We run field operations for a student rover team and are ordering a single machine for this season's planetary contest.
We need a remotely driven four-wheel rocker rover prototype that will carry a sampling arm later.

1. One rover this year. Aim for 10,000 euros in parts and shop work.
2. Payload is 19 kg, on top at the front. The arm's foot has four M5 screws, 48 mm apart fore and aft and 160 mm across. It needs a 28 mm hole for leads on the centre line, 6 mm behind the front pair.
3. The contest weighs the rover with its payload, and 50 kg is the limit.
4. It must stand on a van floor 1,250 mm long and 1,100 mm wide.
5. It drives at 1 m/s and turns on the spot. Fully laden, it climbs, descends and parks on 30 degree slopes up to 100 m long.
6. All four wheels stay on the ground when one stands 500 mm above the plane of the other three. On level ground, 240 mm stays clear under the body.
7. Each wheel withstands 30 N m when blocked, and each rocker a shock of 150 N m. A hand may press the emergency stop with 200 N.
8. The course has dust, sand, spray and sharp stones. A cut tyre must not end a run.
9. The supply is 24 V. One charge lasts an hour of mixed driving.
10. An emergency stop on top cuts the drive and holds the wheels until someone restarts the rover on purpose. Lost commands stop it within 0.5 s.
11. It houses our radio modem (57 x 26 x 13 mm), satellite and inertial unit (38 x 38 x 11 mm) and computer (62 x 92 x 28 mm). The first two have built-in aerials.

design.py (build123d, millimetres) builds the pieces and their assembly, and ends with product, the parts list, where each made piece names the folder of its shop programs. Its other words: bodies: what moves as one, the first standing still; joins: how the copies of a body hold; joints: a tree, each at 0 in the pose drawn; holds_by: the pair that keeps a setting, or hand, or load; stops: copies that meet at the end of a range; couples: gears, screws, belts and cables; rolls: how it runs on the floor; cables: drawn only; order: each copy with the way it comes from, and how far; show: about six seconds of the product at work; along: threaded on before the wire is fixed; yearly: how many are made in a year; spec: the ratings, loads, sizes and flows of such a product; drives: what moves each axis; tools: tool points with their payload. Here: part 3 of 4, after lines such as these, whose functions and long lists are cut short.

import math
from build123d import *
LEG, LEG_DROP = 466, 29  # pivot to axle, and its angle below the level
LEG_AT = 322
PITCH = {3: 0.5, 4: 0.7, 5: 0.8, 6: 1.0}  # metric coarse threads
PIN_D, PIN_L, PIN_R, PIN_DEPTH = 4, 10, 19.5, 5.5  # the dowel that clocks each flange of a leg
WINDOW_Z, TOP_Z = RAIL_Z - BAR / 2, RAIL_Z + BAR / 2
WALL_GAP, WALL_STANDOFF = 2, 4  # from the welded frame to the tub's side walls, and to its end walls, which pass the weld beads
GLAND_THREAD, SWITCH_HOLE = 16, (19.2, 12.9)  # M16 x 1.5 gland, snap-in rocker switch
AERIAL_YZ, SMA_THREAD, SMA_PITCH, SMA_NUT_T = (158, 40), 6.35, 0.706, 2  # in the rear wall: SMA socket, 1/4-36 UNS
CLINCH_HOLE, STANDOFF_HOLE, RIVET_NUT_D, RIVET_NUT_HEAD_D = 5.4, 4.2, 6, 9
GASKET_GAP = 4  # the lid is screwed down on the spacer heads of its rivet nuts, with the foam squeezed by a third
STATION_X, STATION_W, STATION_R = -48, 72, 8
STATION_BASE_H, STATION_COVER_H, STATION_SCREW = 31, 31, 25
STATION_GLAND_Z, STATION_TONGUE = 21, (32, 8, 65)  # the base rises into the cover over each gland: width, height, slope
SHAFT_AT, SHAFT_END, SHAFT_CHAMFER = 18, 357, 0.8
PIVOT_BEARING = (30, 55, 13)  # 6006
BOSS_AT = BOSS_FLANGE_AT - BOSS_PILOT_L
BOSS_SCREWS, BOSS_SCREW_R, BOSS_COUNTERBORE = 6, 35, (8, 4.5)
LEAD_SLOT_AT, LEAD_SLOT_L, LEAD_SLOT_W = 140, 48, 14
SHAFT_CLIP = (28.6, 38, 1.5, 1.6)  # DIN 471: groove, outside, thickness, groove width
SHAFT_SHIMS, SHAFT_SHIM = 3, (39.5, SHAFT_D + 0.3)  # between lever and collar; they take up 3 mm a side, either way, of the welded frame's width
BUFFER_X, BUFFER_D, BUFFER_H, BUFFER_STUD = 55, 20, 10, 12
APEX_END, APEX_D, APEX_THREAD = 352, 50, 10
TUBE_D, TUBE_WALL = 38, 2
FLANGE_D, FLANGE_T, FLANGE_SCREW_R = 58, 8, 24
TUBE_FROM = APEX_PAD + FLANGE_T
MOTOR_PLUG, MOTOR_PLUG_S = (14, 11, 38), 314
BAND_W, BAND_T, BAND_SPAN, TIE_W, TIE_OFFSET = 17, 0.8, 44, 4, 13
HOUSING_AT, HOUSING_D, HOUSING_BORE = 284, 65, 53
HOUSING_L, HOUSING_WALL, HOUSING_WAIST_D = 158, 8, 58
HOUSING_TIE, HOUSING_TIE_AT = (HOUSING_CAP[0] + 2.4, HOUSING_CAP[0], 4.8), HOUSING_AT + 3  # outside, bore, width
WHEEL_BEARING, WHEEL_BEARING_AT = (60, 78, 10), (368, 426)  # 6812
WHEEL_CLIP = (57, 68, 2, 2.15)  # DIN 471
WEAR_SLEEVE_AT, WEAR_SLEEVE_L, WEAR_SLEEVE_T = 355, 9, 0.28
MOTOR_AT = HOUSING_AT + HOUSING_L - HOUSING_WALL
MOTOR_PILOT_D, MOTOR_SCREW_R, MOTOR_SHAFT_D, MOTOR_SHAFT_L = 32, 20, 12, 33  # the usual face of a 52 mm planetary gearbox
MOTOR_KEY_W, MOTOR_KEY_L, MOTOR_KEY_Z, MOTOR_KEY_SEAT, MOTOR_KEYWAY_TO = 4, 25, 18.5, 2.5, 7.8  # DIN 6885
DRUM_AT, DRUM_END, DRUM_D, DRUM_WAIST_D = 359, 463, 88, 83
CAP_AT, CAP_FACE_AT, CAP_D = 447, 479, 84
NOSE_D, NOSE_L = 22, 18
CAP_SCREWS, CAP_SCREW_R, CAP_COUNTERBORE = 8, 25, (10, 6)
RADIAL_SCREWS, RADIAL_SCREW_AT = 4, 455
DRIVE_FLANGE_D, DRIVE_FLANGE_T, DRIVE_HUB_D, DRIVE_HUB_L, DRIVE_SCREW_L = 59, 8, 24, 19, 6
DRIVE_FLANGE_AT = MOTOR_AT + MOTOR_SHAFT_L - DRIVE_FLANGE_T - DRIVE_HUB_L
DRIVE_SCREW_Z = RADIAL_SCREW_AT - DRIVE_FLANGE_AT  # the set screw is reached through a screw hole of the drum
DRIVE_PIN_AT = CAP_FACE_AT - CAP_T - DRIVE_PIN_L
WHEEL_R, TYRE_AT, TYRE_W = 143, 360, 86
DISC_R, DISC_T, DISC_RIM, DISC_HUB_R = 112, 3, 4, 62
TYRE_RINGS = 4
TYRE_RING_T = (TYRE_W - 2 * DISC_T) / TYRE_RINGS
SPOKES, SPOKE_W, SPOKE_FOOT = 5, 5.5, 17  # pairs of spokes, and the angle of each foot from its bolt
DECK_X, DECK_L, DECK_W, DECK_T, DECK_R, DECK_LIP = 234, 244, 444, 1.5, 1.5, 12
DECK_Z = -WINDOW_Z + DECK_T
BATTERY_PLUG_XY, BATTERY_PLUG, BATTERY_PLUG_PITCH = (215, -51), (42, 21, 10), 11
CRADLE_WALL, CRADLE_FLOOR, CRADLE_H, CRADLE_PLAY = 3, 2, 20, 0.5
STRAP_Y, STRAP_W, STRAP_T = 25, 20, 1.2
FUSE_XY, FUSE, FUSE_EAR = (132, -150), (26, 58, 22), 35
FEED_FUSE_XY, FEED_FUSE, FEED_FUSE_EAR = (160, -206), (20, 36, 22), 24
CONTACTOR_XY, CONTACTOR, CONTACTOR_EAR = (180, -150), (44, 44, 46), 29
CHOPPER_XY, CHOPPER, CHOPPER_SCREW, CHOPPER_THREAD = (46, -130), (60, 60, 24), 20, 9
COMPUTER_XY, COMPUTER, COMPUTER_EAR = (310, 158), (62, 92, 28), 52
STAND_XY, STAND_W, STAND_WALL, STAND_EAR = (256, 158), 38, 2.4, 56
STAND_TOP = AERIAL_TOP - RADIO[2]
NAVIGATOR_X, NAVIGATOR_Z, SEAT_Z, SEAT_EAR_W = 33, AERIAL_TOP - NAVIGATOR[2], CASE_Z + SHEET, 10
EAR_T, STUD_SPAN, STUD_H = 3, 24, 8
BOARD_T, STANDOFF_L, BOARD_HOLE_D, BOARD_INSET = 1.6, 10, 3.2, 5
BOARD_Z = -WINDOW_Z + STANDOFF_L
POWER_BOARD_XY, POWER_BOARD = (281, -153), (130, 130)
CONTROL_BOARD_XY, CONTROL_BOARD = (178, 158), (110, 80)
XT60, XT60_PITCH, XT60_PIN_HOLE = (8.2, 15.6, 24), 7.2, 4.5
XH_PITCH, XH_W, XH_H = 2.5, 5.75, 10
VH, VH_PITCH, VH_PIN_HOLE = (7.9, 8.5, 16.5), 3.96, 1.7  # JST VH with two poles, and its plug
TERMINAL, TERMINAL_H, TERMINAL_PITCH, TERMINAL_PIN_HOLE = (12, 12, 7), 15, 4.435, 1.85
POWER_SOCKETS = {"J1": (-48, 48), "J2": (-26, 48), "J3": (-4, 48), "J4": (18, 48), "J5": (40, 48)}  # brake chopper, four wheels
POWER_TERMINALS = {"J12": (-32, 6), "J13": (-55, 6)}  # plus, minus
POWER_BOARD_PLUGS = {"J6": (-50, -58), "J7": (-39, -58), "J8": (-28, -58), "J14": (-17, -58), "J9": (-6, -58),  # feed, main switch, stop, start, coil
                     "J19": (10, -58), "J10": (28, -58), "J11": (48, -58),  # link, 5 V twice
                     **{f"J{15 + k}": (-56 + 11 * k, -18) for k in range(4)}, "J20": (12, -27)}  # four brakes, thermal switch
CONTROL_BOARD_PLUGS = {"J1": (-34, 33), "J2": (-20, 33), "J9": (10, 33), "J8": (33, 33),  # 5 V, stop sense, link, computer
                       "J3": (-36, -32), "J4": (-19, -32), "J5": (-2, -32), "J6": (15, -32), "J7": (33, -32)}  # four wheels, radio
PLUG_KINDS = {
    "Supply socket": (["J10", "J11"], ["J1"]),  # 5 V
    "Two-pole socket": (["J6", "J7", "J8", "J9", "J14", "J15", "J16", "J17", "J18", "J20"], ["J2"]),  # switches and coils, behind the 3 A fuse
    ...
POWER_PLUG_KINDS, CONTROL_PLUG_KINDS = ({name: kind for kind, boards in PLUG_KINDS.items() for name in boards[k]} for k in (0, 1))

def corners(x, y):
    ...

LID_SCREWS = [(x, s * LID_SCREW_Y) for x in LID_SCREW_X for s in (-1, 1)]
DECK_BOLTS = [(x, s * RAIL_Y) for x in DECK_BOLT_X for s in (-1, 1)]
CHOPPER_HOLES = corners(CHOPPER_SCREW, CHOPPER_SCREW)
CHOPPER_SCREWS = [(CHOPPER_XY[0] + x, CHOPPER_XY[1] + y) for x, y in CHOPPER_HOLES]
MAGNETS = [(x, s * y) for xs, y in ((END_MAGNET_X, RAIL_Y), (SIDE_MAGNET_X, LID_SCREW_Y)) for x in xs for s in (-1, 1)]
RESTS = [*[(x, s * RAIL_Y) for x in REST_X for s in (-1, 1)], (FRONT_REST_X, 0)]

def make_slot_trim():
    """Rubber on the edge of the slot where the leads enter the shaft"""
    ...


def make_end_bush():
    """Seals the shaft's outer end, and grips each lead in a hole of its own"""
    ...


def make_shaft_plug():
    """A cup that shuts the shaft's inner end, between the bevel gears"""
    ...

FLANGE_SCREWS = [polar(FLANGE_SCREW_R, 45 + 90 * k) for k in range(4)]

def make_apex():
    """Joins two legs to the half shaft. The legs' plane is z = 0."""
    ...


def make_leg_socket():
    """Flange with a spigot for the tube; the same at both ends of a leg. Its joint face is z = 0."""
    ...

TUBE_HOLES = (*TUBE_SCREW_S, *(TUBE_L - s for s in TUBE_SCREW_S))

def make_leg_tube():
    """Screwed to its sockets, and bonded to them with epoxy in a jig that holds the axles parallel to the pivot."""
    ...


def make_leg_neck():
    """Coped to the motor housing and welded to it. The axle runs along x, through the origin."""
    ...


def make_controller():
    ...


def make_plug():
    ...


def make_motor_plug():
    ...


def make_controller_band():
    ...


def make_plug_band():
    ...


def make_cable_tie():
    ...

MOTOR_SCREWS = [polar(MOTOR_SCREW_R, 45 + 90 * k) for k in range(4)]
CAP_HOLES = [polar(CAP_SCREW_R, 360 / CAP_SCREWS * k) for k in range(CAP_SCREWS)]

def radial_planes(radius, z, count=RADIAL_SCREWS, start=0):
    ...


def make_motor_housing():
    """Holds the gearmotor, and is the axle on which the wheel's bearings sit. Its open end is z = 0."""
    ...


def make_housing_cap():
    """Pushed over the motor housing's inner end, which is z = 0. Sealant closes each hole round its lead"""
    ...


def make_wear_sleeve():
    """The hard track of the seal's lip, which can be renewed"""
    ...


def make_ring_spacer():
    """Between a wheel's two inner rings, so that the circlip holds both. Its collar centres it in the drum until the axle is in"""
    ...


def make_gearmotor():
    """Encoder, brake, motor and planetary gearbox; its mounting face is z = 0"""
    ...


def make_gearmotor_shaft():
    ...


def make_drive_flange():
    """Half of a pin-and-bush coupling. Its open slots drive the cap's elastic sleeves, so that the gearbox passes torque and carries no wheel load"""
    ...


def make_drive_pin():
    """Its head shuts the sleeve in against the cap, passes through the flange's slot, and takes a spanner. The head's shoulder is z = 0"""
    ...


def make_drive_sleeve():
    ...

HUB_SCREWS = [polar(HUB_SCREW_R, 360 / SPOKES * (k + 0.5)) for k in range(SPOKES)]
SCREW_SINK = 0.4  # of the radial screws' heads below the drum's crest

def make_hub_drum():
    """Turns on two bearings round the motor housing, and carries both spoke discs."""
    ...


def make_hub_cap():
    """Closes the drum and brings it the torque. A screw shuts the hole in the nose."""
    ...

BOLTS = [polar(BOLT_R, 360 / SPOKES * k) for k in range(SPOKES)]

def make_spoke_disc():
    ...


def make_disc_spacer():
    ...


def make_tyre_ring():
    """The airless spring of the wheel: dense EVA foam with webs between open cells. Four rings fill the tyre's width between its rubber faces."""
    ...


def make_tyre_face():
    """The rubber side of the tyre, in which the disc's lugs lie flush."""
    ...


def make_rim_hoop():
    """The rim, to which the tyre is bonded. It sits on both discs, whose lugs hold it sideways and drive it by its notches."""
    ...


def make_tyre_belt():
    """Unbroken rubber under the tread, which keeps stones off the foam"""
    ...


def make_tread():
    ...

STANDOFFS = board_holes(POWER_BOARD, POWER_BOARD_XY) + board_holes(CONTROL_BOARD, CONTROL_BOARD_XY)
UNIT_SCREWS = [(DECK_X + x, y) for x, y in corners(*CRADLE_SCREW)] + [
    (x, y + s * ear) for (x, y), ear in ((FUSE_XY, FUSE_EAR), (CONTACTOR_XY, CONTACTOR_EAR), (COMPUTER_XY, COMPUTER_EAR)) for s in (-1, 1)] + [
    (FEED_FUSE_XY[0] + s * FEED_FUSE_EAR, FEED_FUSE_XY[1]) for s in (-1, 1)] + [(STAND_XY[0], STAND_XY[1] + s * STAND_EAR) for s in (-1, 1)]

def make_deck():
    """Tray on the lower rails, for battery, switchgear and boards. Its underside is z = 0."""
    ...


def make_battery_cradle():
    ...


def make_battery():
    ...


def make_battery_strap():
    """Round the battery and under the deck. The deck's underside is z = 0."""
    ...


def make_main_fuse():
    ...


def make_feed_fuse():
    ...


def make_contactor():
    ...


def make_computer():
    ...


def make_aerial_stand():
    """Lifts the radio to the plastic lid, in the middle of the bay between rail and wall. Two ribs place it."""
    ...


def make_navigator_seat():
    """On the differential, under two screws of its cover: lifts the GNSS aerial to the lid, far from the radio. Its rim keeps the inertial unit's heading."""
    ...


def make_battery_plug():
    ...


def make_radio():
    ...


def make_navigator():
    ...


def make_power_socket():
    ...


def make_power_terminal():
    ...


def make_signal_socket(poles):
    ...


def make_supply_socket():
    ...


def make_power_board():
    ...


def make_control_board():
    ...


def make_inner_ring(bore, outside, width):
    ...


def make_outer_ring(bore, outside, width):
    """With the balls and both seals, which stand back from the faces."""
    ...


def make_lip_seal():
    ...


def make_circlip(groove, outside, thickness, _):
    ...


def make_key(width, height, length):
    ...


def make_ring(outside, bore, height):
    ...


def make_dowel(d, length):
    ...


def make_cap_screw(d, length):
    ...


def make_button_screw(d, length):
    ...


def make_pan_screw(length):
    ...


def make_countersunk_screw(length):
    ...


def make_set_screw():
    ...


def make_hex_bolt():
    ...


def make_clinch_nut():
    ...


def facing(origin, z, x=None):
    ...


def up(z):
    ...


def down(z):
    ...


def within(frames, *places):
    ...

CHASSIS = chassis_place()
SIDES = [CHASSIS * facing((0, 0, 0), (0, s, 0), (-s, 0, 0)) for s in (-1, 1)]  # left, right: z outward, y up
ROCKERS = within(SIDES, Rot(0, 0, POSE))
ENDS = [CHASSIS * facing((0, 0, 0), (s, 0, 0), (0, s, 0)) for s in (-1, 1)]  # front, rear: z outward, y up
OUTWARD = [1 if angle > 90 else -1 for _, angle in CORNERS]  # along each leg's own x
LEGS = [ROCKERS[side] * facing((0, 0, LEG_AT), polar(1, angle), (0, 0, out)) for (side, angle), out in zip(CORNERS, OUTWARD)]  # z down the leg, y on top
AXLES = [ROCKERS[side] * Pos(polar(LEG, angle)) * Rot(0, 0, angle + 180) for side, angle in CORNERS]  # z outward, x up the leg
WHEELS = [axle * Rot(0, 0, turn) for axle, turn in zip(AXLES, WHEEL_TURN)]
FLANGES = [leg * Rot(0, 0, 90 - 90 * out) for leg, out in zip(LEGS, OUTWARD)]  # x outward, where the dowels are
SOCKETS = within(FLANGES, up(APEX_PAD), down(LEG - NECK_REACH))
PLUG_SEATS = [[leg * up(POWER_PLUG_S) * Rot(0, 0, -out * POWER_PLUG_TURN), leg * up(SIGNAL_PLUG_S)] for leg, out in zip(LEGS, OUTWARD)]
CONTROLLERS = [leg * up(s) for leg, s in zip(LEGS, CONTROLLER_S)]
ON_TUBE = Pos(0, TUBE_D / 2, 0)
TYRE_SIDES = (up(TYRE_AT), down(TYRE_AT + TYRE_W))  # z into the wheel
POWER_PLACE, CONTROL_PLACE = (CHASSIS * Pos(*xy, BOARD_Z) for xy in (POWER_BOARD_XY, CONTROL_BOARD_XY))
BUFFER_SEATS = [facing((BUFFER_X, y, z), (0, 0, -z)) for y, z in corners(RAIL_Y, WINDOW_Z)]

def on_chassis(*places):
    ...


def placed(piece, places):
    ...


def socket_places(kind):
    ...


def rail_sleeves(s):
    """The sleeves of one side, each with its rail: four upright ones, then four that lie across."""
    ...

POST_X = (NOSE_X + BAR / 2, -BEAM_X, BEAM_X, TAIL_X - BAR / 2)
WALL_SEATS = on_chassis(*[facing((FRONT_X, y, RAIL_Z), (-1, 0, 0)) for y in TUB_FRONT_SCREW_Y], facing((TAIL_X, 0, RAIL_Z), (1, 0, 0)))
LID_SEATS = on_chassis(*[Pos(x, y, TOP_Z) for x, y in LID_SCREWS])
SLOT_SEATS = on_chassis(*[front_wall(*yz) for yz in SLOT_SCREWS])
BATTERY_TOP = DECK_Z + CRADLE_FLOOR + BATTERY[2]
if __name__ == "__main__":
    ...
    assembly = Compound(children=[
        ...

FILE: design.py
        *placed(make_outer_ring(*PIVOT_BEARING), within(SIDES, up(BOSS_AT))),  # Pivot outer ring
        *placed(make_apex(), within(ROCKERS, up(LEG_AT))),  # Apex
        *placed(make_circlip(*SHAFT_CLIP), within(ROCKERS, up(APEX_END))),  # Shaft circlip
        *placed(make_slot_trim(), within(ROCKERS, up(LEAD_SLOT_AT))),  # Slot trim
        *placed(make_end_bush(), within(ROCKERS, up(SHAFT_END))),  # End bush
        *placed(make_shaft_plug(), within(ROCKERS, up(SHAFT_AT))),  # Shaft plug

        *placed(make_leg_socket(), SOCKETS),  # Leg socket
        *placed(make_dowel(PIN_D, PIN_L), within(SOCKETS, Pos(PIN_R, 0, -PIN_L / 2))),  # Flange dowel
        *placed(make_cap_screw(5, 16), within(SOCKETS, *[Pos(p.X, p.Y, FLANGE_T) for p in FLANGE_SCREWS])),  # Flange screw
        *placed(make_leg_tube(), within(LEGS, up(TUBE_FROM))),  # Leg tube
        *placed(make_button_screw(5, 8), within(LEGS, *[facing((s * TUBE_D / 2, 0, TUBE_FROM + z), (s, 0, 0)) for z in TUBE_HOLES for s in (-1, 1)])),  # Tube screw
        *placed(make_leg_neck(), within(FLANGES, down(LEG))),  # Leg neck
        *placed(make_controller(), within(CONTROLLERS[1:3], ON_TUBE)),  # Black controller
        *placed(make_controller(), within(CONTROLLERS[::3], ON_TUBE)),  # Yellow controller
        *placed(make_controller_band(), within([CONTROLLERS[0], *CONTROLLERS[2:]], up(-BAND_SPAN / 2), up(BAND_SPAN / 2))),  # Black band
        *placed(make_controller_band(), within([CONTROLLERS[1]], up(-BAND_SPAN / 2), up(BAND_SPAN / 2))),  # Yellow band
        *placed(make_plug(), [power * ON_TUBE for power, _ in PLUG_SEATS]),  # Power plug
        *placed(make_plug(), [signal * ON_TUBE for _, signal in PLUG_SEATS]),  # Signal plug
        *placed(make_cable_tie(), [seat * up(s * TIE_OFFSET) for seats in PLUG_SEATS for seat, s in zip(seats, (-1, 1))]),  # Cable tie
        *placed(make_motor_plug(), within(LEGS, up(MOTOR_PLUG_S) * ON_TUBE)),  # Motor plug
        *placed(make_plug_band(), within(LEGS, up(MOTOR_PLUG_S - BAND_W / 2))),  # Plug band

        *placed(make_motor_housing(), within(AXLES, up(HOUSING_AT))),  # Motor housing
        *placed(make_housing_cap(), within(AXLES, up(HOUSING_AT))),  # Housing cap
        *placed(make_ring(*HOUSING_TIE), within(AXLES, up(HOUSING_TIE_AT))),  # Housing tie
        *placed(make_wear_sleeve(), within(AXLES, up(WEAR_SLEEVE_AT))),  # Wear sleeve
        *placed(make_gearmotor(), within(AXLES, up(MOTOR_AT))),  # Gearmotor
        *placed(make_cap_screw(5, 16), within(AXLES, *[Pos(p.X, p.Y, HOUSING_AT + HOUSING_L) for p in MOTOR_SCREWS])),  # Motor screw
        *placed(make_inner_ring(*WHEEL_BEARING), within(AXLES, *map(up, WHEEL_BEARING_AT))),  # Wheel inner ring
        *placed(make_ring_spacer(), within(AXLES, up(WHEEL_BEARING_AT[0] + WHEEL_BEARING[2]))),  # Ring spacer
        *placed(make_circlip(*WHEEL_CLIP), within(AXLES, up(WHEEL_BEARING_AT[1] + WHEEL_BEARING[2]))),  # Wheel circlip
        *placed(make_gearmotor_shaft(), within(WHEELS, up(MOTOR_AT))),  # Gearmotor shaft
        *placed(make_key(MOTOR_KEY_W, MOTOR_KEY_W, MOTOR_KEY_L), within(WHEELS, Pos(0, MOTOR_SHAFT_D / 2 - MOTOR_KEY_SEAT, MOTOR_AT + MOTOR_KEY_Z))),  # Motor key
        *placed(make_outer_ring(*WHEEL_BEARING), within(WHEELS, *map(up, WHEEL_BEARING_AT))),  # Wheel outer ring
        *placed(make_lip_seal(), within(WHEELS, up(DRUM_AT))),  # Lip seal
        *placed(make_hub_drum(), within(WHEELS, up(DRUM_AT))),  # Hub drum
        *placed(make_drive_flange(), within(WHEELS, up(DRIVE_FLANGE_AT))),  # Drive flange
        *placed(make_set_screw(), within(WHEELS, facing((0, MOTOR_SHAFT_D / 2 - MOTOR_KEY_SEAT + MOTOR_KEY_W + DRIVE_SCREW_L, DRIVE_FLANGE_AT + DRIVE_SCREW_Z), (0, 1, 0)))),  # Drive screw
        *placed(make_drive_pin(), within(WHEELS, *[Pos(p) * up(DRIVE_PIN_AT) for p in CAP_HOLES])),  # Drive pin
        *placed(make_drive_sleeve(), within(WHEELS, *[Pos(p) * up(DRIVE_PIN_AT) for p in CAP_HOLES])),  # Drive sleeve
        *placed(make_hub_cap(), within(WHEELS, up(CAP_AT))),  # Hub cap
        *placed(make_cap_screw(5, 12), within(WHEELS, *[Pos(p) * up(CAP_FACE_AT - CAP_COUNTERBORE[1]) for p in CAP_HOLES])),  # Cap screw
        *placed(make_cap_screw(5, 12), within(WHEELS, up(CAP_FACE_AT + NOSE_L - CAP_COUNTERBORE[1]))),  # Nose screw
        *placed(make_countersunk_screw(12), within(WHEELS, *[p.location for p in radial_planes(DRUM_D / 2 - SCREW_SINK, RADIAL_SCREW_AT)])),  # Drum screw
        *placed(make_spoke_disc(), within(WHEELS, *TYRE_SIDES)),  # Spoke disc
        *placed(make_button_screw(5, 10), within(within(WHEELS, *TYRE_SIDES), *[Pos(p) * down(0) for p in HUB_SCREWS])),  # Hub screw
        *placed(make_disc_spacer(), within(WHEELS, *[Pos(p) * up(TYRE_AT + DISC_T) for p in BOLTS])),  # Disc spacer
        *placed(make_hex_bolt(), within(within(WHEELS, *TYRE_SIDES), *[Pos(p) * down(0) for p in BOLTS])),  # Disc bolt
        *placed(make_tyre_face(), within(WHEELS, *TYRE_SIDES)),  # Tyre face
        *placed(make_tyre_ring(), within(WHEELS, *[up(TYRE_AT + DISC_T + k * TYRE_RING_T) for k in range(TYRE_RINGS)])),  # Tyre ring
        *placed(make_rim_hoop(), within(WHEELS, up(TYRE_AT))),  # Rim hoop
        *placed(make_tyre_belt(), within(WHEELS, up(TYRE_AT) * Rot(0, 0, 180))),  # Tyre belt
        *placed(make_tread(), within(WHEELS, up(TYRE_AT))),  # Tread

        CHASSIS * up(-WINDOW_Z) * make_deck(),  # Deck-1
        *placed(make_clinch_nut(), on_chassis(*[Pos(x, y, DECK_Z) for x, y in DECK_BOLTS], *[Pos(x, y) * down(-WINDOW_Z) for x, y in UNIT_SCREWS])),  # Deck nut
        *placed(make_ring(STANDOFF_HOLE, 3, STANDOFF_L), on_chassis(*[Pos(x, y, -WINDOW_Z) for x, y in STANDOFFS])),  # Standoff
        *placed(make_button_screw(4, 8), on_chassis(*[Pos(x, y, DECK_Z + EAR_T) for x, y in UNIT_SCREWS])),  # Unit screw
        CHASSIS * Pos(DECK_X, 0, DECK_Z) * make_battery_cradle(),  # Battery cradle-1
        CHASSIS * Pos(DECK_X, 0, DECK_Z + CRADLE_FLOOR) * make_battery(),  # Battery-1
        CHASSIS * Pos(*BATTERY_PLUG_XY, BATTERY_TOP) * make_battery_plug(),  # Battery plug-1
        *placed(make_battery_strap(), on_chassis(*[Pos(DECK_X, s * STRAP_Y, -WINDOW_Z) for s in (-1, 1)])),  # Battery strap
        CHASSIS * Pos(*FUSE_XY, DECK_Z) * make_main_fuse(),  # Main fuse-1
        CHASSIS * Pos(*FEED_FUSE_XY, DECK_Z) * Rot(0, 0, 90) * make_feed_fuse(),  # Feed fuse-1
        CHASSIS * Pos(*CONTACTOR_XY, DECK_Z) * make_contactor(),  # Contactor-1
        CHASSIS * Pos(*COMPUTER_XY, DECK_Z) * make_computer(),  # Computer-1

        CHASSIS * Pos(*STAND_XY, DECK_Z) * make_aerial_stand(),  # Aerial stand-1
        CHASSIS * Pos(*STAND_XY, STAND_TOP) * make_radio(),  # Radio-1
        CHASSIS * Pos(NAVIGATOR_X, 0, SEAT_Z) * make_navigator_seat(),  # Navigator seat-1
        CHASSIS * Pos(NAVIGATOR_X, 0, NAVIGATOR_Z) * make_navigator(),  # Navigator-1
        POWER_PLACE * make_power_board(),  # Power board-1
        CONTROL_PLACE * make_control_board(),  # Control board-1
        *placed(make_pan_screw(6), on_chassis(*[Pos(x, y, BOARD_Z + BOARD_T) for x, y in STANDOFFS])),  # Board screw
        *placed(make_power_socket(), [POWER_PLACE * Pos(*xy, BOARD_T) for xy in POWER_SOCKETS.values()]),  # Power socket
        *placed(make_power_terminal(), [POWER_PLACE * Pos(*xy, BOARD_T) for xy in POWER_TERMINALS.values()]),  # Power terminal
        *placed(make_supply_socket(), socket_places("Supply socket")),  # Supply socket
        *placed(make_signal_socket(2), socket_places("Two-pole socket")),  # Two-pole socket
        *placed(make_signal_socket(3), socket_places("Three-pole socket")),  # Three-pole socket
        *placed(make_signal_socket(4), socket_places("Four-pole socket")),  # Four-pole socket
        *placed(make_signal_socket(5), socket_places("Five-pole socket")),  # Five-pole socket
        *placed(make_signal_socket(6), socket_places("Six-pole socket")),  # Six-pole socket
    ])


# ---------------------------------------------------------------- product
SIDE_NAMES = ("left rocker", "right rocker")
WHEEL_NAMES = ("left front wheel", "left rear wheel", "right front wheel", "right rear wheel")
IDLER_NAMES = ("front idler", "rear idler")
CONTROLLER_COPIES = ("Yellow controller-1", "Black controller-1", "Black controller-2", "Yellow controller-2")
BAND_COPIES = (["Black band-1", "Black band-2"], ["Yellow band-1", "Yellow band-2"], ["Black band-3", "Black band-4"], ["Black band-5", "Black band-6"])
X, Y, Z = Vector(1, 0, 0), Vector(0, 1, 0), Vector(0, 0, 1)


def copies(piece, each, group=0):
    """The names of one group of a piece's copies."""
    return [f"{piece}-{group * each + k + 1}" for k in range(each)]


def one(piece, k):
    return f"{piece}-{k + 1}"


def gather(group, counts):
    return [name for piece, each in counts.items() for name in copies(piece, each, group)]


def spot(frame, *point):
    return [round(v, 3) for v in (frame * Pos(*point)).position]


def way(frame, direction):
    return [round(v, 6) for v in (frame * Pos(direction)).position - frame.position]


def made(name, material, finish, **more):
    return {name: {"folder": name.lower().replace(" ", "_"), "material": material, "finish": finish, **more}}


def bought(names, what, **more):
    return {name: {"bought": what, **more} for name in names.split(", ")}


def thread(d, start, end, male=False, pitch=None):
    return {"male": male, "d": d, "pitch": pitch or PITCH[d], "from": list(start), "to": list(end)}


ALLOY, HARD_ALLOY, SHEET_ALLOY, SINK_ALLOY = "aluminium 6061-T6", "aluminium 7075-T6", "aluminium 5052-H32", "aluminium 6063-T6"
YELLOW, BLACK, BRIGHT, ZINC = "#e8a818 paint", "black paint", "aluminium", "zinc steel"
STATION_UNIT = "emergency stop station, 22 mm latching mushroom, two NC contacts, 24 V 3 A"
GEARMOTOR_UNIT = "brushless gear motor 52 mm, 24 V 170 W, 4000 rpm, 59:1, with power-off brake 0.5 Nm 24 V 6 W, hall sensors and encoder"

PIECES = {
    # The frame is coated yellow as a whole; its posts get black over that, which no step shows
    **made("Upper rail", ALLOY, YELLOW), **made("Lower rail", ALLOY, YELLOW), **made("Nose bar", ALLOY, YELLOW),
    **made("Cross bar", ALLOY, YELLOW), **made("Post", ALLOY, BLACK), **made("Brace", ALLOY, YELLOW), **made("Plan brace", ALLOY, YELLOW),
    **made("Buffer boss", ALLOY, YELLOW),
    **made("Rail sleeve", ALLOY, YELLOW), **made("Outrigger", ALLOY, YELLOW), **made("Lid outrigger", ALLOY, YELLOW), **made("Pivot plate", ALLOY, YELLOW),
    **made("Arm plate", SHEET_ALLOY, BRIGHT), **made("Tub", SHEET_ALLOY, BLACK), **made("Slot cover", SHEET_ALLOY, BLACK), **made("Case shim", SHEET_ALLOY, BRIGHT),
    **made("Lid", "acrylic", "#9db4dc plastic"),
    **made("Gasket", "foam", "black foam"), **made("Boss seal", "foam", "black foam"), **made("Deck", SHEET_ALLOY, BRIGHT),
    **made("Battery cradle", "PETG", "dark grey plastic"), **made("Aerial stand", "PETG", "dark grey plastic"), **made("Navigator seat", "PETG", "dark grey plastic"),
    **made("Heat sink", SINK_ALLOY, "black anodised"), **made("Shaft shim", SHEET_ALLOY, BRIGHT), **made("Drive pin", "free-cutting steel 11SMnPb30", ZINC),
    **made("Case cheek", ALLOY, BRIGHT), **made("Case end", ALLOY, BRIGHT), **made("Case cover", SHEET_ALLOY, BRIGHT),
    **made("Cross shaft", "alloy steel 42CrMo4", "steel"), **made("Half shaft", HARD_ALLOY, BRIGHT),
    **made("Stop lever", HARD_ALLOY, BRIGHT), **made("Pivot boss", ALLOY, BRIGHT), **made("Apex", ALLOY, BRIGHT),
    **made("Leg socket", ALLOY, BRIGHT), **made("Leg tube", ALLOY, BRIGHT), **made("Leg neck", ALLOY, BRIGHT),
    **made("Motor housing", ALLOY, BRIGHT), **made("Drive flange", HARD_ALLOY, BRIGHT), **made("Hub drum", ALLOY, BRIGHT),
    **made("Hub cap", ALLOY, BRIGHT), **made("Spoke disc", ALLOY, BRIGHT), **made("Disc spacer", ALLOY, BRIGHT), **made("Ring spacer", ALLOY, BRIGHT),
    **made("Tyre face", "rubber NR", "black rubber"), **made("Tyre ring", "foam", "black foam"), **made("Tyre belt", "rubber NR", "black rubber"),
    **made("Rim hoop", SHEET_ALLOY, BLACK), **made("Tread", "rubber NR", "#a8987a rubber"),
    **made("Power board", "FR4", "green"), **made("Control board", "FR4", "green"),  # both get a conformal coat, which no step shows
    # Screws in tapped metal go in with medium thread locker, which no join names
    **bought("Arm screw", "ISO7380 M5x30", finish="blackened steel"), **bought("Arm nut", "ISO7040 M5"),
    **bought("Deck nut, Slot nut, Side nut", "CLINCH M4"), **bought("Standoff", "STANDOFF M3x10"), **bought("Case dowel", "ISO2338 5x16"), **bought("Flange dowel", "ISO2338 4x10"),
    **bought("Chopper screw", "ISO4762 M4x12", finish="blackened steel"), **bought("Floor screw", "ISO7380 M4x25", finish="blackened steel"),
    **bought("Slot screw", "ISO7380 M4x6", finish="blackened steel"), **bought("Side screw", "ISO7380 M4x6", finish=ZINC), **bought("Seat screw", "ISO7045 M3x10"),
    **bought("Wall screw, Station screw", "ISO7380 M4x12", finish="blackened steel"), **bought("Unit screw", "ISO7380 M4x8"),
    **bought("Lid screw", "ISO7380 M4x16", finish="blackened steel"), **bought("Lid washer", "ISO7089 M4", finish="blackened steel"),
    **bought("Lid magnet", "MAGNET 15x3"), **bought("Lid keeper", "self-adhesive steel disc 20 x 1", material="steel", finish=ZINC, grams=2.5),
    **bought("Lid rest", "self-adhesive polyurethane pad 12 x 4", material="rubber", finish="black rubber", grams=0.5),
    **bought("Drive screw", "ISO4026 M4x6"), **bought("Case screw", "ISO10642 M5x20"), **bought("Drum screw", "ISO10642 M5x12", finish="blackened steel"),
    **bought("Cover screw, Board screw", "ISO7045 M3x6"), **bought("Rail screw", "ISO4762 M5x30"), **bought("Cross screw", "ISO4762 M5x12"),
    **bought("Cap screw", "ISO4762 M5x12", finish="blackened steel"), **bought("Boss screw", "ISO4762 M4x16", finish=ZINC),
    **bought("Flange screw, Motor screw", "ISO4762 M5x16", finish=ZINC), **bought("Nose screw", "ISO4762 M5x12", finish=ZINC),
    **bought("Tube screw", "ISO7380 M5x8", finish=ZINC), **bought("Hub screw", "ISO7380 M5x10", finish=ZINC), **bought("Disc bolt", "ISO4017 M5x12", finish=ZINC),
    # A gland that holds several wires has an insert with a hole for each
    **bought("Wall gland", "GLAND M16", finish="black plastic"), **bought("Station gland", "GLAND M16", finish="#a9bbd8 plastic"),
    **bought("Main switch, Start switch", "SWITCH rocker"),  # the start switch springs back
    **bought("Charge socket", "M12 panel socket 12 A with its cap, M16x1.5", material="PA6", finish="black plastic", grams=14,
             threads=[thread(GLAND_THREAD, (0, 0, 0), (0, 0, -9), male=True, pitch=1.5)]),
    **bought("Gland nut", "gland lock nut M16x1.5", material="PA6", finish="black plastic", grams=2, threads=[thread(GLAND_THREAD, (0, 0, 0), (0, 0, 5), pitch=1.5)]),
    **bought("Aerial socket", "sealed SMA bulkhead socket with its cap, 50 ohm", material="brass", finish="brass", grams=6,
             threads=[thread(SMA_THREAD, (0, 0, 0), (0, 0, -8), male=True, pitch=SMA_PITCH)]),
    **bought("Aerial nut", "SMA nut 1/4-36", material="brass", finish="brass", grams=0.4, threads=[thread(SMA_THREAD, (0, 0, 0), (0, 0, SMA_NUT_T), pitch=SMA_PITCH)]),
    **bought("Rivet nut", "rivet nut M4 with 4 mm spacer head", material="steel", finish="zinc steel", grams=2.6, threads=[thread(4, (0, 0, GASKET_GAP), (0, 0, -10))]),
    **bought("Wall nut", "rivet nut M4 with 4 mm spacer head", material="steel", finish="zinc steel", grams=2.6, threads=[thread(4, (0, 0, WALL_STANDOFF), (0, 0, -10))]),
    **bought("Buffer", "polyurethane buffer 20x10, 92 Shore A, with M5 stud", material="rubber", finish="black rubber", grams=9, threads=[thread(5, (0, 0, 0), (0, 0, -BUFFER_STUD), male=True)]),
    **bought("Station base", STATION_UNIT, material="PC", finish="black plastic", grams=70, threads=[
        *[thread(4, (x, y, 0), (x, y, 10)) for x, y in corners(STATION_SCREW, STATION_SCREW)],
        *[thread(GLAND_THREAD, (0, s * (STATION_W / 2 - 1), STATION_GLAND_Z), (0, s * (STATION_W / 2 - 11), STATION_GLAND_Z), pitch=1.5) for s in (-1, 1)]]),
    **bought("Station cover", STATION_UNIT, material="PC", finish="#e8b018 plastic", grams=75),
    **bought("Button collar", STATION_UNIT, material="PC", finish="black plastic", grams=1),
    **bought("Stop button", STATION_UNIT, material="PC", finish="#c81e28 plastic", grams=15),
    # Stock bevel gears, whose hubs and bores the supplier machines to these sizes
    **bought("Side gear", "bevel gear m3 z24, hardened, bore 30 with keyway", material="alloy steel 42CrMo4", finish="steel", grams=445),
    **bought("Idler gear", "bevel gear m3 z16, hardened, bore 17", material="alloy steel 42CrMo4", finish="steel", grams=132),
    **bought("Idler bush", "flanged plain bush 15x17x17, steel-backed PTFE", material="steel", finish="steel", grams=8),
    **bought("Gear inner ring", "ball bearing 6808-2RS C3 40x52x7", material="steel", finish="steel", grams=12),
    **bought("Gear outer ring", "ball bearing 6808-2RS C3 40x52x7", material="steel", finish="steel", grams=21),
    **bought("Pivot inner ring", "ball bearing 6006-2RS C3 30x55x13", material="steel", finish="steel", grams=38),
    **bought("Pivot outer ring", "ball bearing 6006-2RS C3 30x55x13", material="steel", finish="steel", grams=78),
    **bought("Wheel inner ring", "ball bearing 6812-2RS C3 60x78x10", material="steel", finish="steel", grams=40),
    **bought("Wheel outer ring", "ball bearing 6812-2RS C3 60x78x10", material="steel", finish="steel", grams=64),
    **bought("Lip seal", "shaft seal 65x80x8 NBR", material="rubber NBR", finish="black rubber", grams=22),
    **bought("Wear sleeve", "hard stainless wear sleeve for a 65 mm shaft, 0.28 wall, 9 long", material="stainless steel 420", finish="steel", grams=4),
    **bought("Drive sleeve", "polyurethane coupling bush 8x12x12, 80 Shore A", material="rubber", finish="black rubber", grams=0.9),
    **bought("Shaft circlip", "circlip DIN 471 30x1.5", material="spring steel", finish="blackened steel", grams=4, flexible=True),
    **bought("Wheel circlip", "circlip DIN 471 60x2", material="spring steel", finish="blackened steel", grams=13, flexible=True),
    **bought("Gear key", "parallel key DIN 6885-3 8x5x70", material="steel C45", finish="steel"),
    **bought("Apex key", "parallel key DIN 6885-3 8x5x45", material="steel C45", finish="steel"),
    **bought("Motor key", "parallel key DIN 6885 4x4x25", material="steel C45", finish="steel"),
    **bought("Gearmotor", GEARMOTOR_UNIT, material="steel", finish="blackened steel", grams=1270, threads=[thread(5, (p.X, p.Y, 0), (p.X, p.Y, -11)) for p in MOTOR_SCREWS]),
    **bought("Gearmotor shaft", GEARMOTOR_UNIT, material="steel", finish="steel", grams=50),
    **bought("Black controller", "brushless motor controller 24 V 30 A, sensored, phase current limit set to 13 A", material="PVC", finish="black plastic", grams=70),
    **bought("Yellow controller", "brushless motor controller 24 V 30 A, sensored, phase current limit set to 13 A", material="PVC", finish="#d8a818 plastic", grams=70),
    **bought("Black band, Plug band", "fabric tape 17 mm", material="fabric", finish="black fabric", grams=2),
    **bought("Yellow band", "fabric tape 17 mm", material="fabric", finish="#f0b020 fabric", grams=2),
    **bought("Slot trim", "rubber edge trim for a 48 x 14 slot", material="rubber", finish="black rubber", grams=1),
    **bought("End bush", "slit sealing insert for 8 leads, for a 22 mm bore", material="rubber NBR", finish="black rubber", grams=4),
    **bought("Shaft plug", "sealing plug for a 22 mm bore", material="rubber NBR", finish="black rubber", grams=2),
    **bought("Cable tie", "cable tie 4 x 200", material="PA6", finish="black plastic", grams=1, flexible=True),
    **bought("Housing cap", "push-on rubber end cap for a 65 mm tube, pierced for 5 leads", material="rubber NBR", finish="black rubber", grams=15),
    **bought("Housing tie", "cable tie 4.8 x 300", material="PA6", finish="black plastic", grams=2, flexible=True),
    **bought("Battery plug", "XT90 plug pair 90 A, anti-spark", material="PA6", finish="#f0b428 plastic", grams=16),
    **bought("Power plug", "XT60 plug pair 30 A", material="PA6", finish="#f0b428 plastic", grams=8),
    **bought("Signal plug", "sealed six-pole locking plug pair 5 A", material="PA6", finish="white plastic", grams=6),
    **bought("Stop plug", "sealed four-pole locking plug pair 5 A", material="PA6", finish="white plastic", grams=6),
    **bought("Motor plug", "MT60 three-pole plug pair 30 A", material="PA6", finish="#f0b428 plastic", grams=10),
    **bought("Battery", "lithium-ion battery pack 7S 24 V 20 Ah 60 A, with protection board and thermistor", material="PVC", finish="#2858a8 plastic", grams=2850),
    **bought("Battery strap", "hook-and-loop strap 20 x 560", material="fabric", finish="black fabric", grams=9),
    **bought("Main fuse", "MIDI fuse 60 A 32 V in its holder", material="PA6", finish="black plastic", grams=45),
    **bought("Feed fuse", "two-way blade fuse block with fuses 3 A and 7.5 A", material="PA6", finish="black plastic", grams=25),
    **bought("Brake chopper", "brake chopper 29.4 V 8 A with its resistor and an 80 C NC thermal switch, in a metal case", material="aluminium", finish="aluminium", grams=130,
             threads=[thread(4, (x, y, 0), (x, y, CHOPPER_THREAD)) for x, y in CHOPPER_HOLES]),
    **bought("Contactor", "contactor 100 A, coil 24 V 4 W", material="PA6", finish="black plastic", grams=130),
    **bought("Computer", "single-board computer in a case, 5 V 8 W", material="aluminium", finish="dark grey paint", grams=140),
    **bought("Navigator", "GNSS receiver with inertial unit, USB 5 V 0.5 W", material="ABS", finish="black plastic", grams=25),
    **bought("Radio", "900 MHz diversity radio modem with built-in aerial and a port for a second, 5 V 2 W", material="ABS", finish="dark grey plastic", grams=25),
    **bought("Power socket", "XT60 board socket with its plug, 30 A", material="PA6", finish="#f0b428 plastic", grams=7),
    **bought("Power terminal", "M5 board stud 85 A, with ring lug and nut", material="brass", finish="zinc steel", grams=11),
    **bought("Two-pole socket", "JST XH 2-pole socket with its plug, 3 A", material="PA6", finish="white plastic", grams=0.6),
    **bought("Three-pole socket", "JST XH 3-pole socket with its plug, 3 A", material="PA6", finish="white plastic", grams=0.8),
    **bought("Four-pole socket", "JST XH 4-pole socket with its plug, 3 A", material="PA6", finish="white plastic", grams=1),
    **bought("Five-pole socket", "JST XH 5-pole socket with its plug, 3 A", material="PA6", finish="white plastic", grams=1.2),
    **bought("Six-pole socket", "JST XH 6-pole socket with its plug, 3 A", material="PA6", finish="white plastic", grams=1.4),
    **bought("Supply socket", "JST VH 2-pole socket with its plug, 10 A", material="PA6", finish="white plastic", grams=1.5),
}

ON_ROCKER = {"Side gear": 1, "Gear inner ring": 1, "Half shaft": 1, "Gear key": 1, "Apex key": 1, "Stop lever": 1, "Pivot inner ring": 1, "Apex": 1, "Shaft circlip": 1,
             "Shaft shim": SHAFT_SHIMS, "Slot trim": 1, "End bush": 1, "Shaft plug": 1}
ON_LEG = {"Leg socket": 2, "Flange dowel": 2, "Flange screw": 8, "Leg tube": 1, "Tube screw": 8, "Leg neck": 1, "Power plug": 1, "Signal plug": 1, "Cable tie": 2, "Motor plug": 1,
          "Plug band": 1, "Motor housing": 1, "Housing cap": 1, "Housing tie": 1, "Wear sleeve": 1, "Gearmotor": 1, "Motor screw": 4, "Wheel inner ring": 2, "Ring spacer": 1, "Wheel circlip": 1}
ON_WHEEL = {"Gearmotor shaft": 1, "Motor key": 1, "Wheel outer ring": 2, "Lip seal": 1, "Hub drum": 1, "Drive flange": 1, "Drive screw": 1, "Drive pin": CAP_SCREWS,
            "Drive sleeve": CAP_SCREWS, "Hub cap": 1, "Cap screw": CAP_SCREWS, "Nose screw": 1, "Drum screw": RADIAL_SCREWS, "Spoke disc": 2, "Hub screw": 2 * SPOKES,
            "Disc spacer": SPOKES, "Disc bolt": 2 * SPOKES, "Tyre face": 2, "Tyre ring": TYRE_RINGS, "Rim hoop": 1, "Tyre belt": 1, "Tread": 1}
BODIES = {
    "chassis": ["Tub-1"],
    **{name: gather(s, ON_ROCKER) + [c for k in (2 * s, 2 * s + 1) for c in (*gather(k, ON_LEG), CONTROLLER_COPIES[k], *BAND_COPIES[k])] for s, name in enumerate(SIDE_NAMES)},
    **{name: gather(k, ON_WHEEL) for k, name in enumerate(WHEEL_NAMES)},
    **{name: gather(k, {"Idler gear": 1, "Idler bush": 1}) for k, name in enumerate(IDLER_NAMES)},
    "stop button": ["Stop button-1"],
}


def frame_welds(s):
    """TIG welds of one side of the frame."""
    upper, lower = one("Upper rail", s), one("Lower rail", s)
    high = [one("Lid outrigger", s), one("Outrigger", 4 + s)]
    low = [one("Outrigger", s), one("Outrigger", 2 + s)]
    posts = [one("Post", 2 * k + s) for k in range(len(POST_X))]
    return [*[[bar, upper, "weld"] for bar in ("Nose bar-1", *copies("Cross bar", 3), *high, *posts)],
            *[[bar, lower, "weld"] for bar in ("Nose bar-2", *copies("Cross bar", 3, 1), *low, *posts)],
            *[[bar, one("Pivot plate", s), "weld"] for bar in high + low],
            *[[one("Brace", 2 * k + s), bars[k], "weld"] for bars in (high, low) for k in (0, 1)],
            *[[brace, bar, "weld"] for brace, bars in zip(copies("Plan brace", 2, s), ((*low, lower), (*high, upper))) for bar in (*bars, one("Pivot plate", s))],
            [one("Buffer boss", 2 * s), lower, "weld"], [one("Buffer boss", 2 * s + 1), upper, "weld"],
            *[[sleeve, one(bar, s), "weld"] for sleeve, (bar, _) in zip(copies("Rail sleeve", 8, s), rail_sleeves(s))]]


def side_joins(s):
    shaft = one("Half shaft", s)
    return [*frame_welds(s), [one("Idler bush", s), one("Idler gear", s), "press"], [one("Gear outer ring", s), one("Case cheek", s), "press"],
            [one("Pivot outer ring", s), one("Pivot boss", s), "press"], [one("Boss seal", s), one("Pivot plate", s), "glue"],
            [one("Shaft circlip", s), shaft, "snap"], [one("Slot trim", s), shaft, "glue"], [one("End bush", s), shaft, "press"], [one("Shaft plug", s), shaft, "press"],
            [one("Battery strap", s), "Battery-1", "tie"], [one("Battery strap", s), "Deck-1", "tie"]]  # closed by hook and loop


def corner_joins(k):
    housing, drum, tube, hoop, belt = (one(piece, k) for piece in ("Motor housing", "Hub drum", "Leg tube", "Rim hoop", "Tyre belt"))
    faces, rings = copies("Tyre face", 2, k), copies("Tyre ring", TYRE_RINGS, k)
    layers = [faces[0], *rings, faces[1]]
    wraps = [*[(band, CONTROLLER_COPIES[k]) for band in BAND_COPIES[k]], *zip(copies("Cable tie", 2, k), (one("Power plug", k), one("Signal plug", k))),
             (one("Plug band", k), one("Motor plug", k))]
    return [[one("Leg neck", k), housing, "weld"], [one("Wear sleeve", k), housing, "press"],
            [one("Housing cap", k), housing, "press"], [one("Housing tie", k), one("Housing cap", k), "tie"], [one("Wheel circlip", k), housing, "snap"], [one("Lip seal", k), drum, "press"],
            *[[socket, tube, "glue"] for socket in copies("Leg socket", 2, k)], *[[ring, drum, "press"] for ring in copies("Wheel outer ring", 2, k)],
            *[[sleeve, pin, "press"] for sleeve, pin in zip(copies("Drive sleeve", CAP_SCREWS, k), copies("Drive pin", CAP_SCREWS, k))],
            *[[a, b, "glue"] for a, b in zip(layers, layers[1:])], *[[layer, band, "glue"] for layer in layers for band in (hoop, belt)], [one("Tread", k), belt, "glue"],
            *[[band, held, "tie"] for band, unit in wraps for held in (tube, unit)]]  # tape sticks to itself, and a cable tie latches


POWER_BOARD_PARTS = [*copies("Power socket", len(POWER_SOCKETS)), *copies("Power terminal", len(POWER_TERMINALS)),
                     *[part for kind, (power, _) in PLUG_KINDS.items() for part in copies(kind, len(power))]]
CONTROL_BOARD_PARTS = [one(kind, len(power) + k) for kind, (power, control) in PLUG_KINDS.items() for k in range(len(control))]
LID_MAGNETS, LID_KEEPERS = (copies(piece, len(MAGNETS)) for piece in ("Lid magnet", "Lid keeper"))
JOINS = [
    *side_joins(0), *side_joins(1), *[join for k in range(4) for join in corner_joins(k)],
    *[[nut, holder, "crimp"] for nut, holder in zip(copies("Rivet nut", len(LID_SEATS)), [*copies("Lid outrigger", 2), *4 * ["Tub-1"]])],
    *[[nut, holder, "crimp"] for nut, holder in zip(copies("Wall nut", len(WALL_SEATS)), [*copies("Lid outrigger", 2), "Cross bar-3"])],
    *[[nut, "Deck-1", "press"] for nut in copies("Deck nut", len(DECK_BOLTS + UNIT_SCREWS)) + copies("Standoff", len(STANDOFFS))],
    *[[nut, "Tub-1", "press"] for nut in (*copies("Slot nut", len(SLOT_SEATS)), "Side nut-1")],
    *[[magnet, holder, "glue"] for magnet, holder in zip(LID_MAGNETS, [*2 * copies("Upper rail", 2), *copies("Outrigger", 2, 2), *2 * ["Tub-1"]])],
    *[[rest, holder, "glue"] for rest, holder in zip(copies("Lid rest", len(RESTS)), [*2 * copies("Upper rail", 2), "Cross bar-1"])],
    *[[keeper, magnet, "magnet"] for keeper, magnet in zip(LID_KEEPERS, LID_MAGNETS)],
    *[[part, "Power board-1", "solder"] for part in POWER_BOARD_PARTS], *[[part, "Control board-1", "solder"] for part in CONTROL_BOARD_PARTS],
    *[[part, "Lid-1", "glue"] for part in ("Gasket-1", *LID_KEEPERS)], ["Main switch-1", "Tub-1", "snap"], ["Start switch-1", "Tub-1", "snap"],
    ["Radio-1", "Aerial stand-1", "glue"], ["Navigator-1", "Navigator seat-1", "glue"],
    ["Battery plug-1", "Battery-1", "glue"], ["Stop plug-1", "Lower rail-2", "glue"],  # by their fixed halves, on self-adhesive pads
]


def put(names, frame=None, direction=Z, travel=60):
    step = {"put": [names] if isinstance(names, str) else names}
    return step if frame is None else {**step, "from": way(frame, direction), "travel": travel}


def wound(names):
    return {"put": names, "in_place": "wound"}


def group(name, *steps):
    return {"group": name, "steps": list(steps)}


def bearing(kind, k):
    return [one(kind + " inner ring", k), one(kind + " outer ring", k)]


def frame_order():
    c = CHASSIS
    return [put("Lower rail-1"), put(copies("Cross bar", 3, 1), c, Y), put("Nose bar-2", c, -X), put("Lower rail-2", c, Y),
            put(copies("Post", 2 * len(POST_X)), c), put(copies("Upper rail", 2), c), put(copies("Cross bar", 3), c), put("Nose bar-1", c, -X),
            *[step for s, side in enumerate(SIDES) for step in (
                put(copies("Rail sleeve", 4, 2 * s), c, Z, 30), put(copies("Rail sleeve", 4, 2 * s + 1), side, Z, 30),
                put([one("Lid outrigger", s), *[one("Outrigger", k + s) for k in (0, 2, 4)]], side), put(one("Pivot plate", s), side))],
            put(copies("Brace", 2), c, -X, 30), put(copies("Brace", 2, 1), c, X, 30),
            *[put(copies("Plan brace", 4)[k::2], c, direction, 30) for k, direction in enumerate((-Z, Z))],
            *[put(one("Buffer boss", k), c * seat, -Z, 30) for k, seat in enumerate(BUFFER_SEATS)],
            put(copies("Rivet nut", 2), c), *[put(one("Wall nut", k), seat, Z, 20) for k, seat in enumerate(WALL_SEATS)],
            *[{"put": [one("Buffer", k)], "path": [way(c * seat, Z * 25), way(c, Y * math.copysign(40, seat.position.Y))]} for k, seat in enumerate(BUFFER_SEATS)],
            put("Arm plate-1", c), put(copies("Arm screw", 4), c), put(copies("Arm nut", 4), c, -Z, 15)]


def differential_order():
    """While its screws are tightened, the case is centred by a mandrel through both side gears and both pivot plates."""
    steps = [put("Cross shaft-1")]
    for k, end in enumerate(ENDS):
        steps += [group(IDLER_NAMES[k], put(one("Idler gear", k)), put(one("Idler bush", k), end)), put("@" + IDLER_NAMES[k], end),
                  put(one("Case end", k), end), put(one("Cross screw", k), end)]
    for s, side in enumerate(SIDES):
        steps += [group(f"cheek {s + 1}", put(one("Case cheek", s)), put(bearing("Gear", s), side, -Z), put(one("Side gear", s), side, -Z)),
                  put(copies("Case dowel", 2, s), side), put(f"@cheek {s + 1}", side), put(copies("Case screw", 4, s), side)]
    screws = copies("Cover screw", 6)
    steps += [put("Case cover-2", CHASSIS, -Z), put(screws[2:], CHASSIS, -Z),
              put("Case cover-1", CHASSIS), put("Navigator seat-1", CHASSIS), put(screws[:2] + copies("Seat screw", 2), CHASSIS)]
    return [group("differential", *steps), put("@differential", CHASSIS, Z, 160),
            *[put(copies("Case shim", 4)[k::2], CHASSIS, direction, 30) for k, direction in enumerate((Z, -Z))],
            *[put(copies("Rail screw", 4, s), side, Z, 40) for s, side in enumerate(SIDES)]]


def box_order():
    c, nuts, screws = CHASSIS, copies("Deck nut", len(DECK_BOLTS + UNIT_SCREWS)), copies("Unit screw", len(UNIT_SCREWS))
    return [
        group("deck", put("Deck-1"), put(nuts[:4], c), put(nuts[4:], c, -Z), put(copies("Standoff", len(STANDOFFS)), c, -Z),
              put(["Battery cradle-1", "Main fuse-1", "Feed fuse-1", "Contactor-1", "Computer-1"], c), put(screws[:-2], c),
              group("power board", put("Power board-1"), put(POWER_BOARD_PARTS, c)), put("@power board", c),
              group("control board", put("Control board-1"), put(CONTROL_BOARD_PARTS, c)), put("@control board", c), put(copies("Board screw", len(STANDOFFS)), c)),
        {"put": ["@deck"], "path": [way(c, Z * 6), way(c, -Y * (DECK_W + 60))]},
        put("Aerial stand-1", c, Z, 130), put(screws[-2:], c, Z, 130), put(["Radio-1", "Navigator-1"], c),
        put("Battery-1", c, Z, 130), {"put": copies("Battery strap", 2), "in_place": "threaded"}, put("Battery plug-1", c),
        group("tub", put("Tub-1"), put(copies("Rivet nut", len(LID_SEATS))[2:], c), put(copies("Slot nut", len(SLOT_SEATS)), c, X, 20),
              put("Side nut-1", c, -Y, 20), put("Side screw-1", c, Y, 20), put("Aerial socket-1", c, X, 20), put("Aerial nut-1", c, -X, 20),
              put("Brake chopper-1", c, Z, 150), put("Heat sink-1", c, -Z), put(copies("Chopper screw", len(CHOPPER_SCREWS)), c, -Z)), put("@tub", c, -Z, 150),
        put(copies("Floor screw", 4), c, -Z), put(copies("Wall screw", 2), c, -X, 20), put("Wall screw-3", c, X),
        *[{"put": [one("Slot cover", s)], "path": [way(c, -X * 40), way(side, Z * 220)]} for s, side in enumerate(SIDES)],
        put(copies("Slot screw", len(SLOT_SEATS)), c, -X, 20), put("Stop plug-1", c, Y, 20),
        *[step for k, fitting in enumerate(("Wall gland-1", "Charge socket-1")) for step in (
            put(fitting, c, -X, 20), {"put": [one("Gland nut", k)], "path": [way(c, X * 30), way(c, Z * 120)]})],
        put(["Main switch-1", "Start switch-1"], c, -X, 30), put(LID_MAGNETS + copies("Lid rest", len(RESTS)), c)]


def leg_order(k):
    """Both sockets are screwed on before the tube comes between them."""
    leg, axle, wheel = LEGS[k], AXLES[k], WHEELS[k]
    sockets, dowels, flange, screws = copies("Leg socket", 2, k), copies("Flange dowel", 2, k), copies("Flange screw", 8, k), copies("Tube screw", 8, k)
    return [
        put(dowels[0], leg, Z, 20), put(sockets[0], leg), put(flange[:4], leg), put(one("Leg tube", k), leg),
        group(f"drive {k + 1}", put(one("Motor housing", k)), put(one("Leg neck", k), leg, -Z), put(one("Wear sleeve", k), axle, Z, 100),
              put(dowels[1], leg, -Z, 20), put(sockets[1], leg, -Z), put(flange[4:], leg, -Z),
              group(f"motor {k + 1}", put([one("Gearmotor", k), one("Gearmotor shaft", k)]), put(one("Motor key", k), wheel, Y, 20)),
              put(f"@motor {k + 1}", axle, -Z, 200), put(copies("Motor screw", 4, k), axle),
              put(one("Housing cap", k), axle, -Z), wound([one("Housing tie", k)])),
        put(f"@drive {k + 1}", leg), put(screws[::2], leg, -X, 20), put(screws[1::2], leg, X, 20)]


def wheel_order(k):
    """The circlip goes on over a cone, and is checked in its groove, while the drum is still empty; the drive flange follows it."""
    wheel = WHEELS[k]
    discs, faces, rings = copies("Spoke disc", 2, k), copies("Tyre face", 2, k), copies("Tyre ring", TYRE_RINGS, k)
    hub, bolts = ([copies(piece, SPOKES, 2 * k + n) for n in (0, 1)] for piece in ("Hub screw", "Disc bolt"))
    return [
        group(f"wheel {k + 1}", put(one("Hub drum", k)), put(bearing("Wheel", 2 * k), wheel, -Z), put(one("Lip seal", k), wheel, -Z),
              put(one("Ring spacer", k), wheel, Z, 110), put(bearing("Wheel", 2 * k + 1), wheel),
              put(discs[0], wheel, -Z), put(hub[0], wheel, -Z), put(copies("Disc spacer", SPOKES, k), wheel), put(bolts[0], wheel, -Z),
              group(f"tyre {k + 1}", put(one("Rim hoop", k)), *[put(layer, wheel, Z, 100) for layer in (faces[0], *rings, faces[1])], wound([one("Tyre belt", k)]), wound([one("Tread", k)])),
              put(f"@tyre {k + 1}", wheel, Z, 120), put(discs[1], wheel), put(hub[1] + bolts[1], wheel)),
        put(f"@wheel {k + 1}", wheel, Z, 140), put(one("Wheel circlip", k), wheel),
        put(one("Drive flange", k), wheel), put(one("Drive screw", k), wheel, Y, 45),
        group(f"cap {k + 1}", put(one("Hub cap", k)),
              *[step for pin, sleeve in zip(copies("Drive pin", CAP_SCREWS, k), copies("Drive sleeve", CAP_SCREWS, k)) for step in (
                  group(pin.lower(), put(pin), put(sleeve, wheel, Z, 20)), put("@" + pin.lower(), wheel, -Z))],
              put(copies("Cap screw", CAP_SCREWS, k) + [one("Nose screw", k)], wheel)),
        put(f"@cap {k + 1}", wheel),
        *[put(screw, wheel, plane.z_dir, 20) for screw, plane in zip(copies("Drum screw", RADIAL_SCREWS, k), radial_planes(1, 0))],
        put([CONTROLLER_COPIES[k], one("Signal plug", k), one("Motor plug", k)], LEGS[k], Y, 15), put(one("Power plug", k), PLUG_SEATS[k][0], Y, 15),
        wound([*BAND_COPIES[k], *copies("Cable tie", 2, k), one("Plug band", k)])]


def rocker_order(s):
    rocker = ROCKERS[s]
    return [
        group(f"pivot {s + 1}", put(one("Pivot boss", s)), put(bearing("Pivot", s), rocker, -Z), put(one("Half shaft", s), rocker, -Z, 120),
              *[put(shim, rocker, -Z, 90) for shim in copies("Shaft shim", SHAFT_SHIMS, s)[::-1]],
              put([one("Gear key", s), one("Apex key", s), one("Slot trim", s)], rocker, Y, 20), put(one("Shaft plug", s), rocker, -Z, 20)),
        {"put": [one("Stop lever", s)], "path": [way(rocker, Z * 31), way(CHASSIS, Z * 120)]},
        put(one("Boss seal", s), rocker, Z, 20), put(f"@pivot {s + 1}", rocker, Z, 260), put(copies("Boss screw", BOSS_SCREWS, s), rocker),
        group(SIDE_NAMES[s], put(one("Apex", s)), *leg_order(2 * s), *leg_order(2 * s + 1)),
        put("@" + SIDE_NAMES[s], rocker, Z, 110), put(one("Shaft circlip", s), rocker), put(one("End bush", s), rocker), *wheel_order(2 * s), *wheel_order(2 * s + 1)]


ORDER = [
    *frame_order(), *differential_order(), *box_order(), *rocker_order(0), *rocker_order(1),
    group("lid", put("Lid-1"), put(["Gasket-1", *LID_KEEPERS], CHASSIS, -Z),
          put(["Station base-1", "Station cover-1", "Button collar-1", "Stop button-1"], CHASSIS), put(copies("Station screw", 4), CHASSIS, -Z),
          *[put(one("Station gland", s), side) for s, side in enumerate(SIDES)]),
    put("@lid", CHASSIS), put(copies("Lid washer", len(LID_SCREWS)), CHASSIS), put(copies("Lid screw", len(LID_SCREWS)), CHASSIS),
]

# Electrics
# 24 V, 52 A peak:  battery -> XT90 -> main fuse 60 A -> contactor -> power board's M5 studs J12 and J13, 85 A (8 mm2)
# 24 V, 13 A peak:  power board J2 to J5, each behind a 15 A fuse -> hollow half shaft -> XT60 on the leg -> that wheel's controller (2.5 mm2)
# 29.4 V, 8 A:      J1, behind a 10 A fuse -> brake chopper, which burns what the motors feed back once the cells reach 4.2 V, or the battery is cut off.
#                   It bears 90 W for good, and the 155 W of a laden run down 30 degrees for four minutes; then its thermal switch (J20) stops the rover
# Motors:           controller -> MT60 -> three phases through the cap on the housing's inner end; hall and encoder lead back to the controller.
#                   The controller holds the phase current to 13 A, so that a blocked wheel takes no more than its peak torque
# Commands:         control board J3 to J6 -> hollow half shaft -> signal plug -> controller (speed pulse, pulled low; direction, tacho, ground)
# 24 V, 2.3 A:      main fuse's stud (8 mm2) -> feed fuse 3 A -> J6 -> main switch (J7) -> the stop circuit
# Stop circuit:     stop plug -> the button's first NC contact (J8, blue) -> both converters, and the start switch (J14), which relay K1 then bridges -> net ARMED.
#                   ARMED feeds K1, and through relay K2 the net LIVE, which alone feeds the contactor's coil (J9, 0.2 A), the brakes and the precharge.
#                   The button thus drops contactor and brakes, whatever the motors feed into the bus, and they stay off until the start switch is pressed.
#                   It cuts both converters too, so that nothing draws on the battery. Its second contact (red) goes to control board J2, which ends the heartbeat should the first weld
# Brakes, 4 x 0.25 A: power board J15 to J18 -> hollow half shaft -> signal plug -> brake, past the controller
# Link:             control board J9 -> power board J19: ALIVE, from a heartbeat, lets K2, coil and brakes fall within 0.3 s of a hang or a lost radio.
#                   K1 stays latched, so that the rover precharges and drives on when the commands come back;
#                   RUN closes the contactor and lifts the brakes once the bus is precharged through 22 ohm; the bus voltage also tells a welded contactor
# 28.7 V, 5 A:      charge socket in the front wall -> feed fuse 7.5 A -> main fuse -> battery; its minus goes to J13.
#                   The charger ends at 4.1 V a cell, so that a charged pack still takes what the motors feed back
# 5 V, 2 A twice:   converters on the power board: J10 -> control board J1 and the radio (J7); J11 -> computer, and its GNSS and inertial unit
# Aerials:          the radio's own serves close by; its second port -> coax -> capped SMA socket in the rear wall, for a mast's aerial on long courses
# Plugs:            5 V on JST VH; on JST XH, switches and coils have 2 poles, the computer 3, the wheels 4, the radio 5 and the link 6
RED_WIRE, BLACK_WIRE, BLUE_WIRE = "#c8202c rubber", "black rubber", "#2438a8 rubber"
UP, DOWN = (0, 0, 1), (0, 0, -1)


def run(body, frame, *points):
    """Points of a cable in a frame: x, y, z, and perhaps a direction."""
    return [[body, spot(frame, *p[:3]), *([way(frame, Vector(*p[3:]).normalized())] if p[3:] else [])] for p in points]


def inside(*points):
    return run("chassis", CHASSIS, *points)


def cable(d, finish, through):
    return {"d": d, "finish": finish, "through": through}


def twin(finishes, shift, *points, pitch=XH_PITCH):
    """Two thin wires side by side; they end on the two pins of a socket."""
    def moved(k, s):
        step = (pitch / 2, 0, 0) if k == 0 else shift
        return (*(v + s * t for v, t in zip(points[k], step)), *points[k][3:])
    return [cable(2, finish, inside(*[moved(k, s) for k in range(len(points))])) for finish, s in zip(finishes, (-1, 1))]


def socket(board, xy, height, dy=0):
    return board[0] + xy[0], board[1] + xy[1] + dy, BOARD_Z + BOARD_T + height


def power_pin(name, pole):
    return socket(POWER_BOARD_XY, POWER_SOCKETS[name], XT60[2], -pole * XT60_PITCH / 2)


def plug_height(kind):
    return VH[2] if kind == "Supply socket" else XH_H


def power_plug(name):
    return socket(POWER_BOARD_XY, POWER_BOARD_PLUGS[name], plug_height(POWER_PLUG_KINDS[name]))


def terminal(name):
    return socket(POWER_BOARD_XY, POWER_TERMINALS[name], TERMINAL_H)


def feed_fuse(x):
    return FEED_FUSE_XY[0] + x, FEED_FUSE_XY[1], DECK_Z + FEED_FUSE[2]


def control_plug(name):
    return socket(CONTROL_BOARD_XY, CONTROL_BOARD_PLUGS[name], plug_height(CONTROL_PLUG_KINDS[name]))


def stud(xy, size, end):
    return xy[0], xy[1] + end * STUD_SPAN / 2, DECK_Z + size[2] + STUD_H


def arch(a, b, top):
    return (*a, *UP), ((a[0] + b[0]) / 2, (a[1] + b[1]) / 2, top), (*b, *DOWN)


def on_leg(k, *points):
    """Points along a leg: distance from the pivot, height over the tube's axis, distance outward."""
    out = OUTWARD[k]
    return run(SIDE_NAMES[k // 2], LEGS[k], *[(out * p[2], p[1], p[0], *((out * p[5], p[4], p[3]) if p[3:] else ())) for p in points])
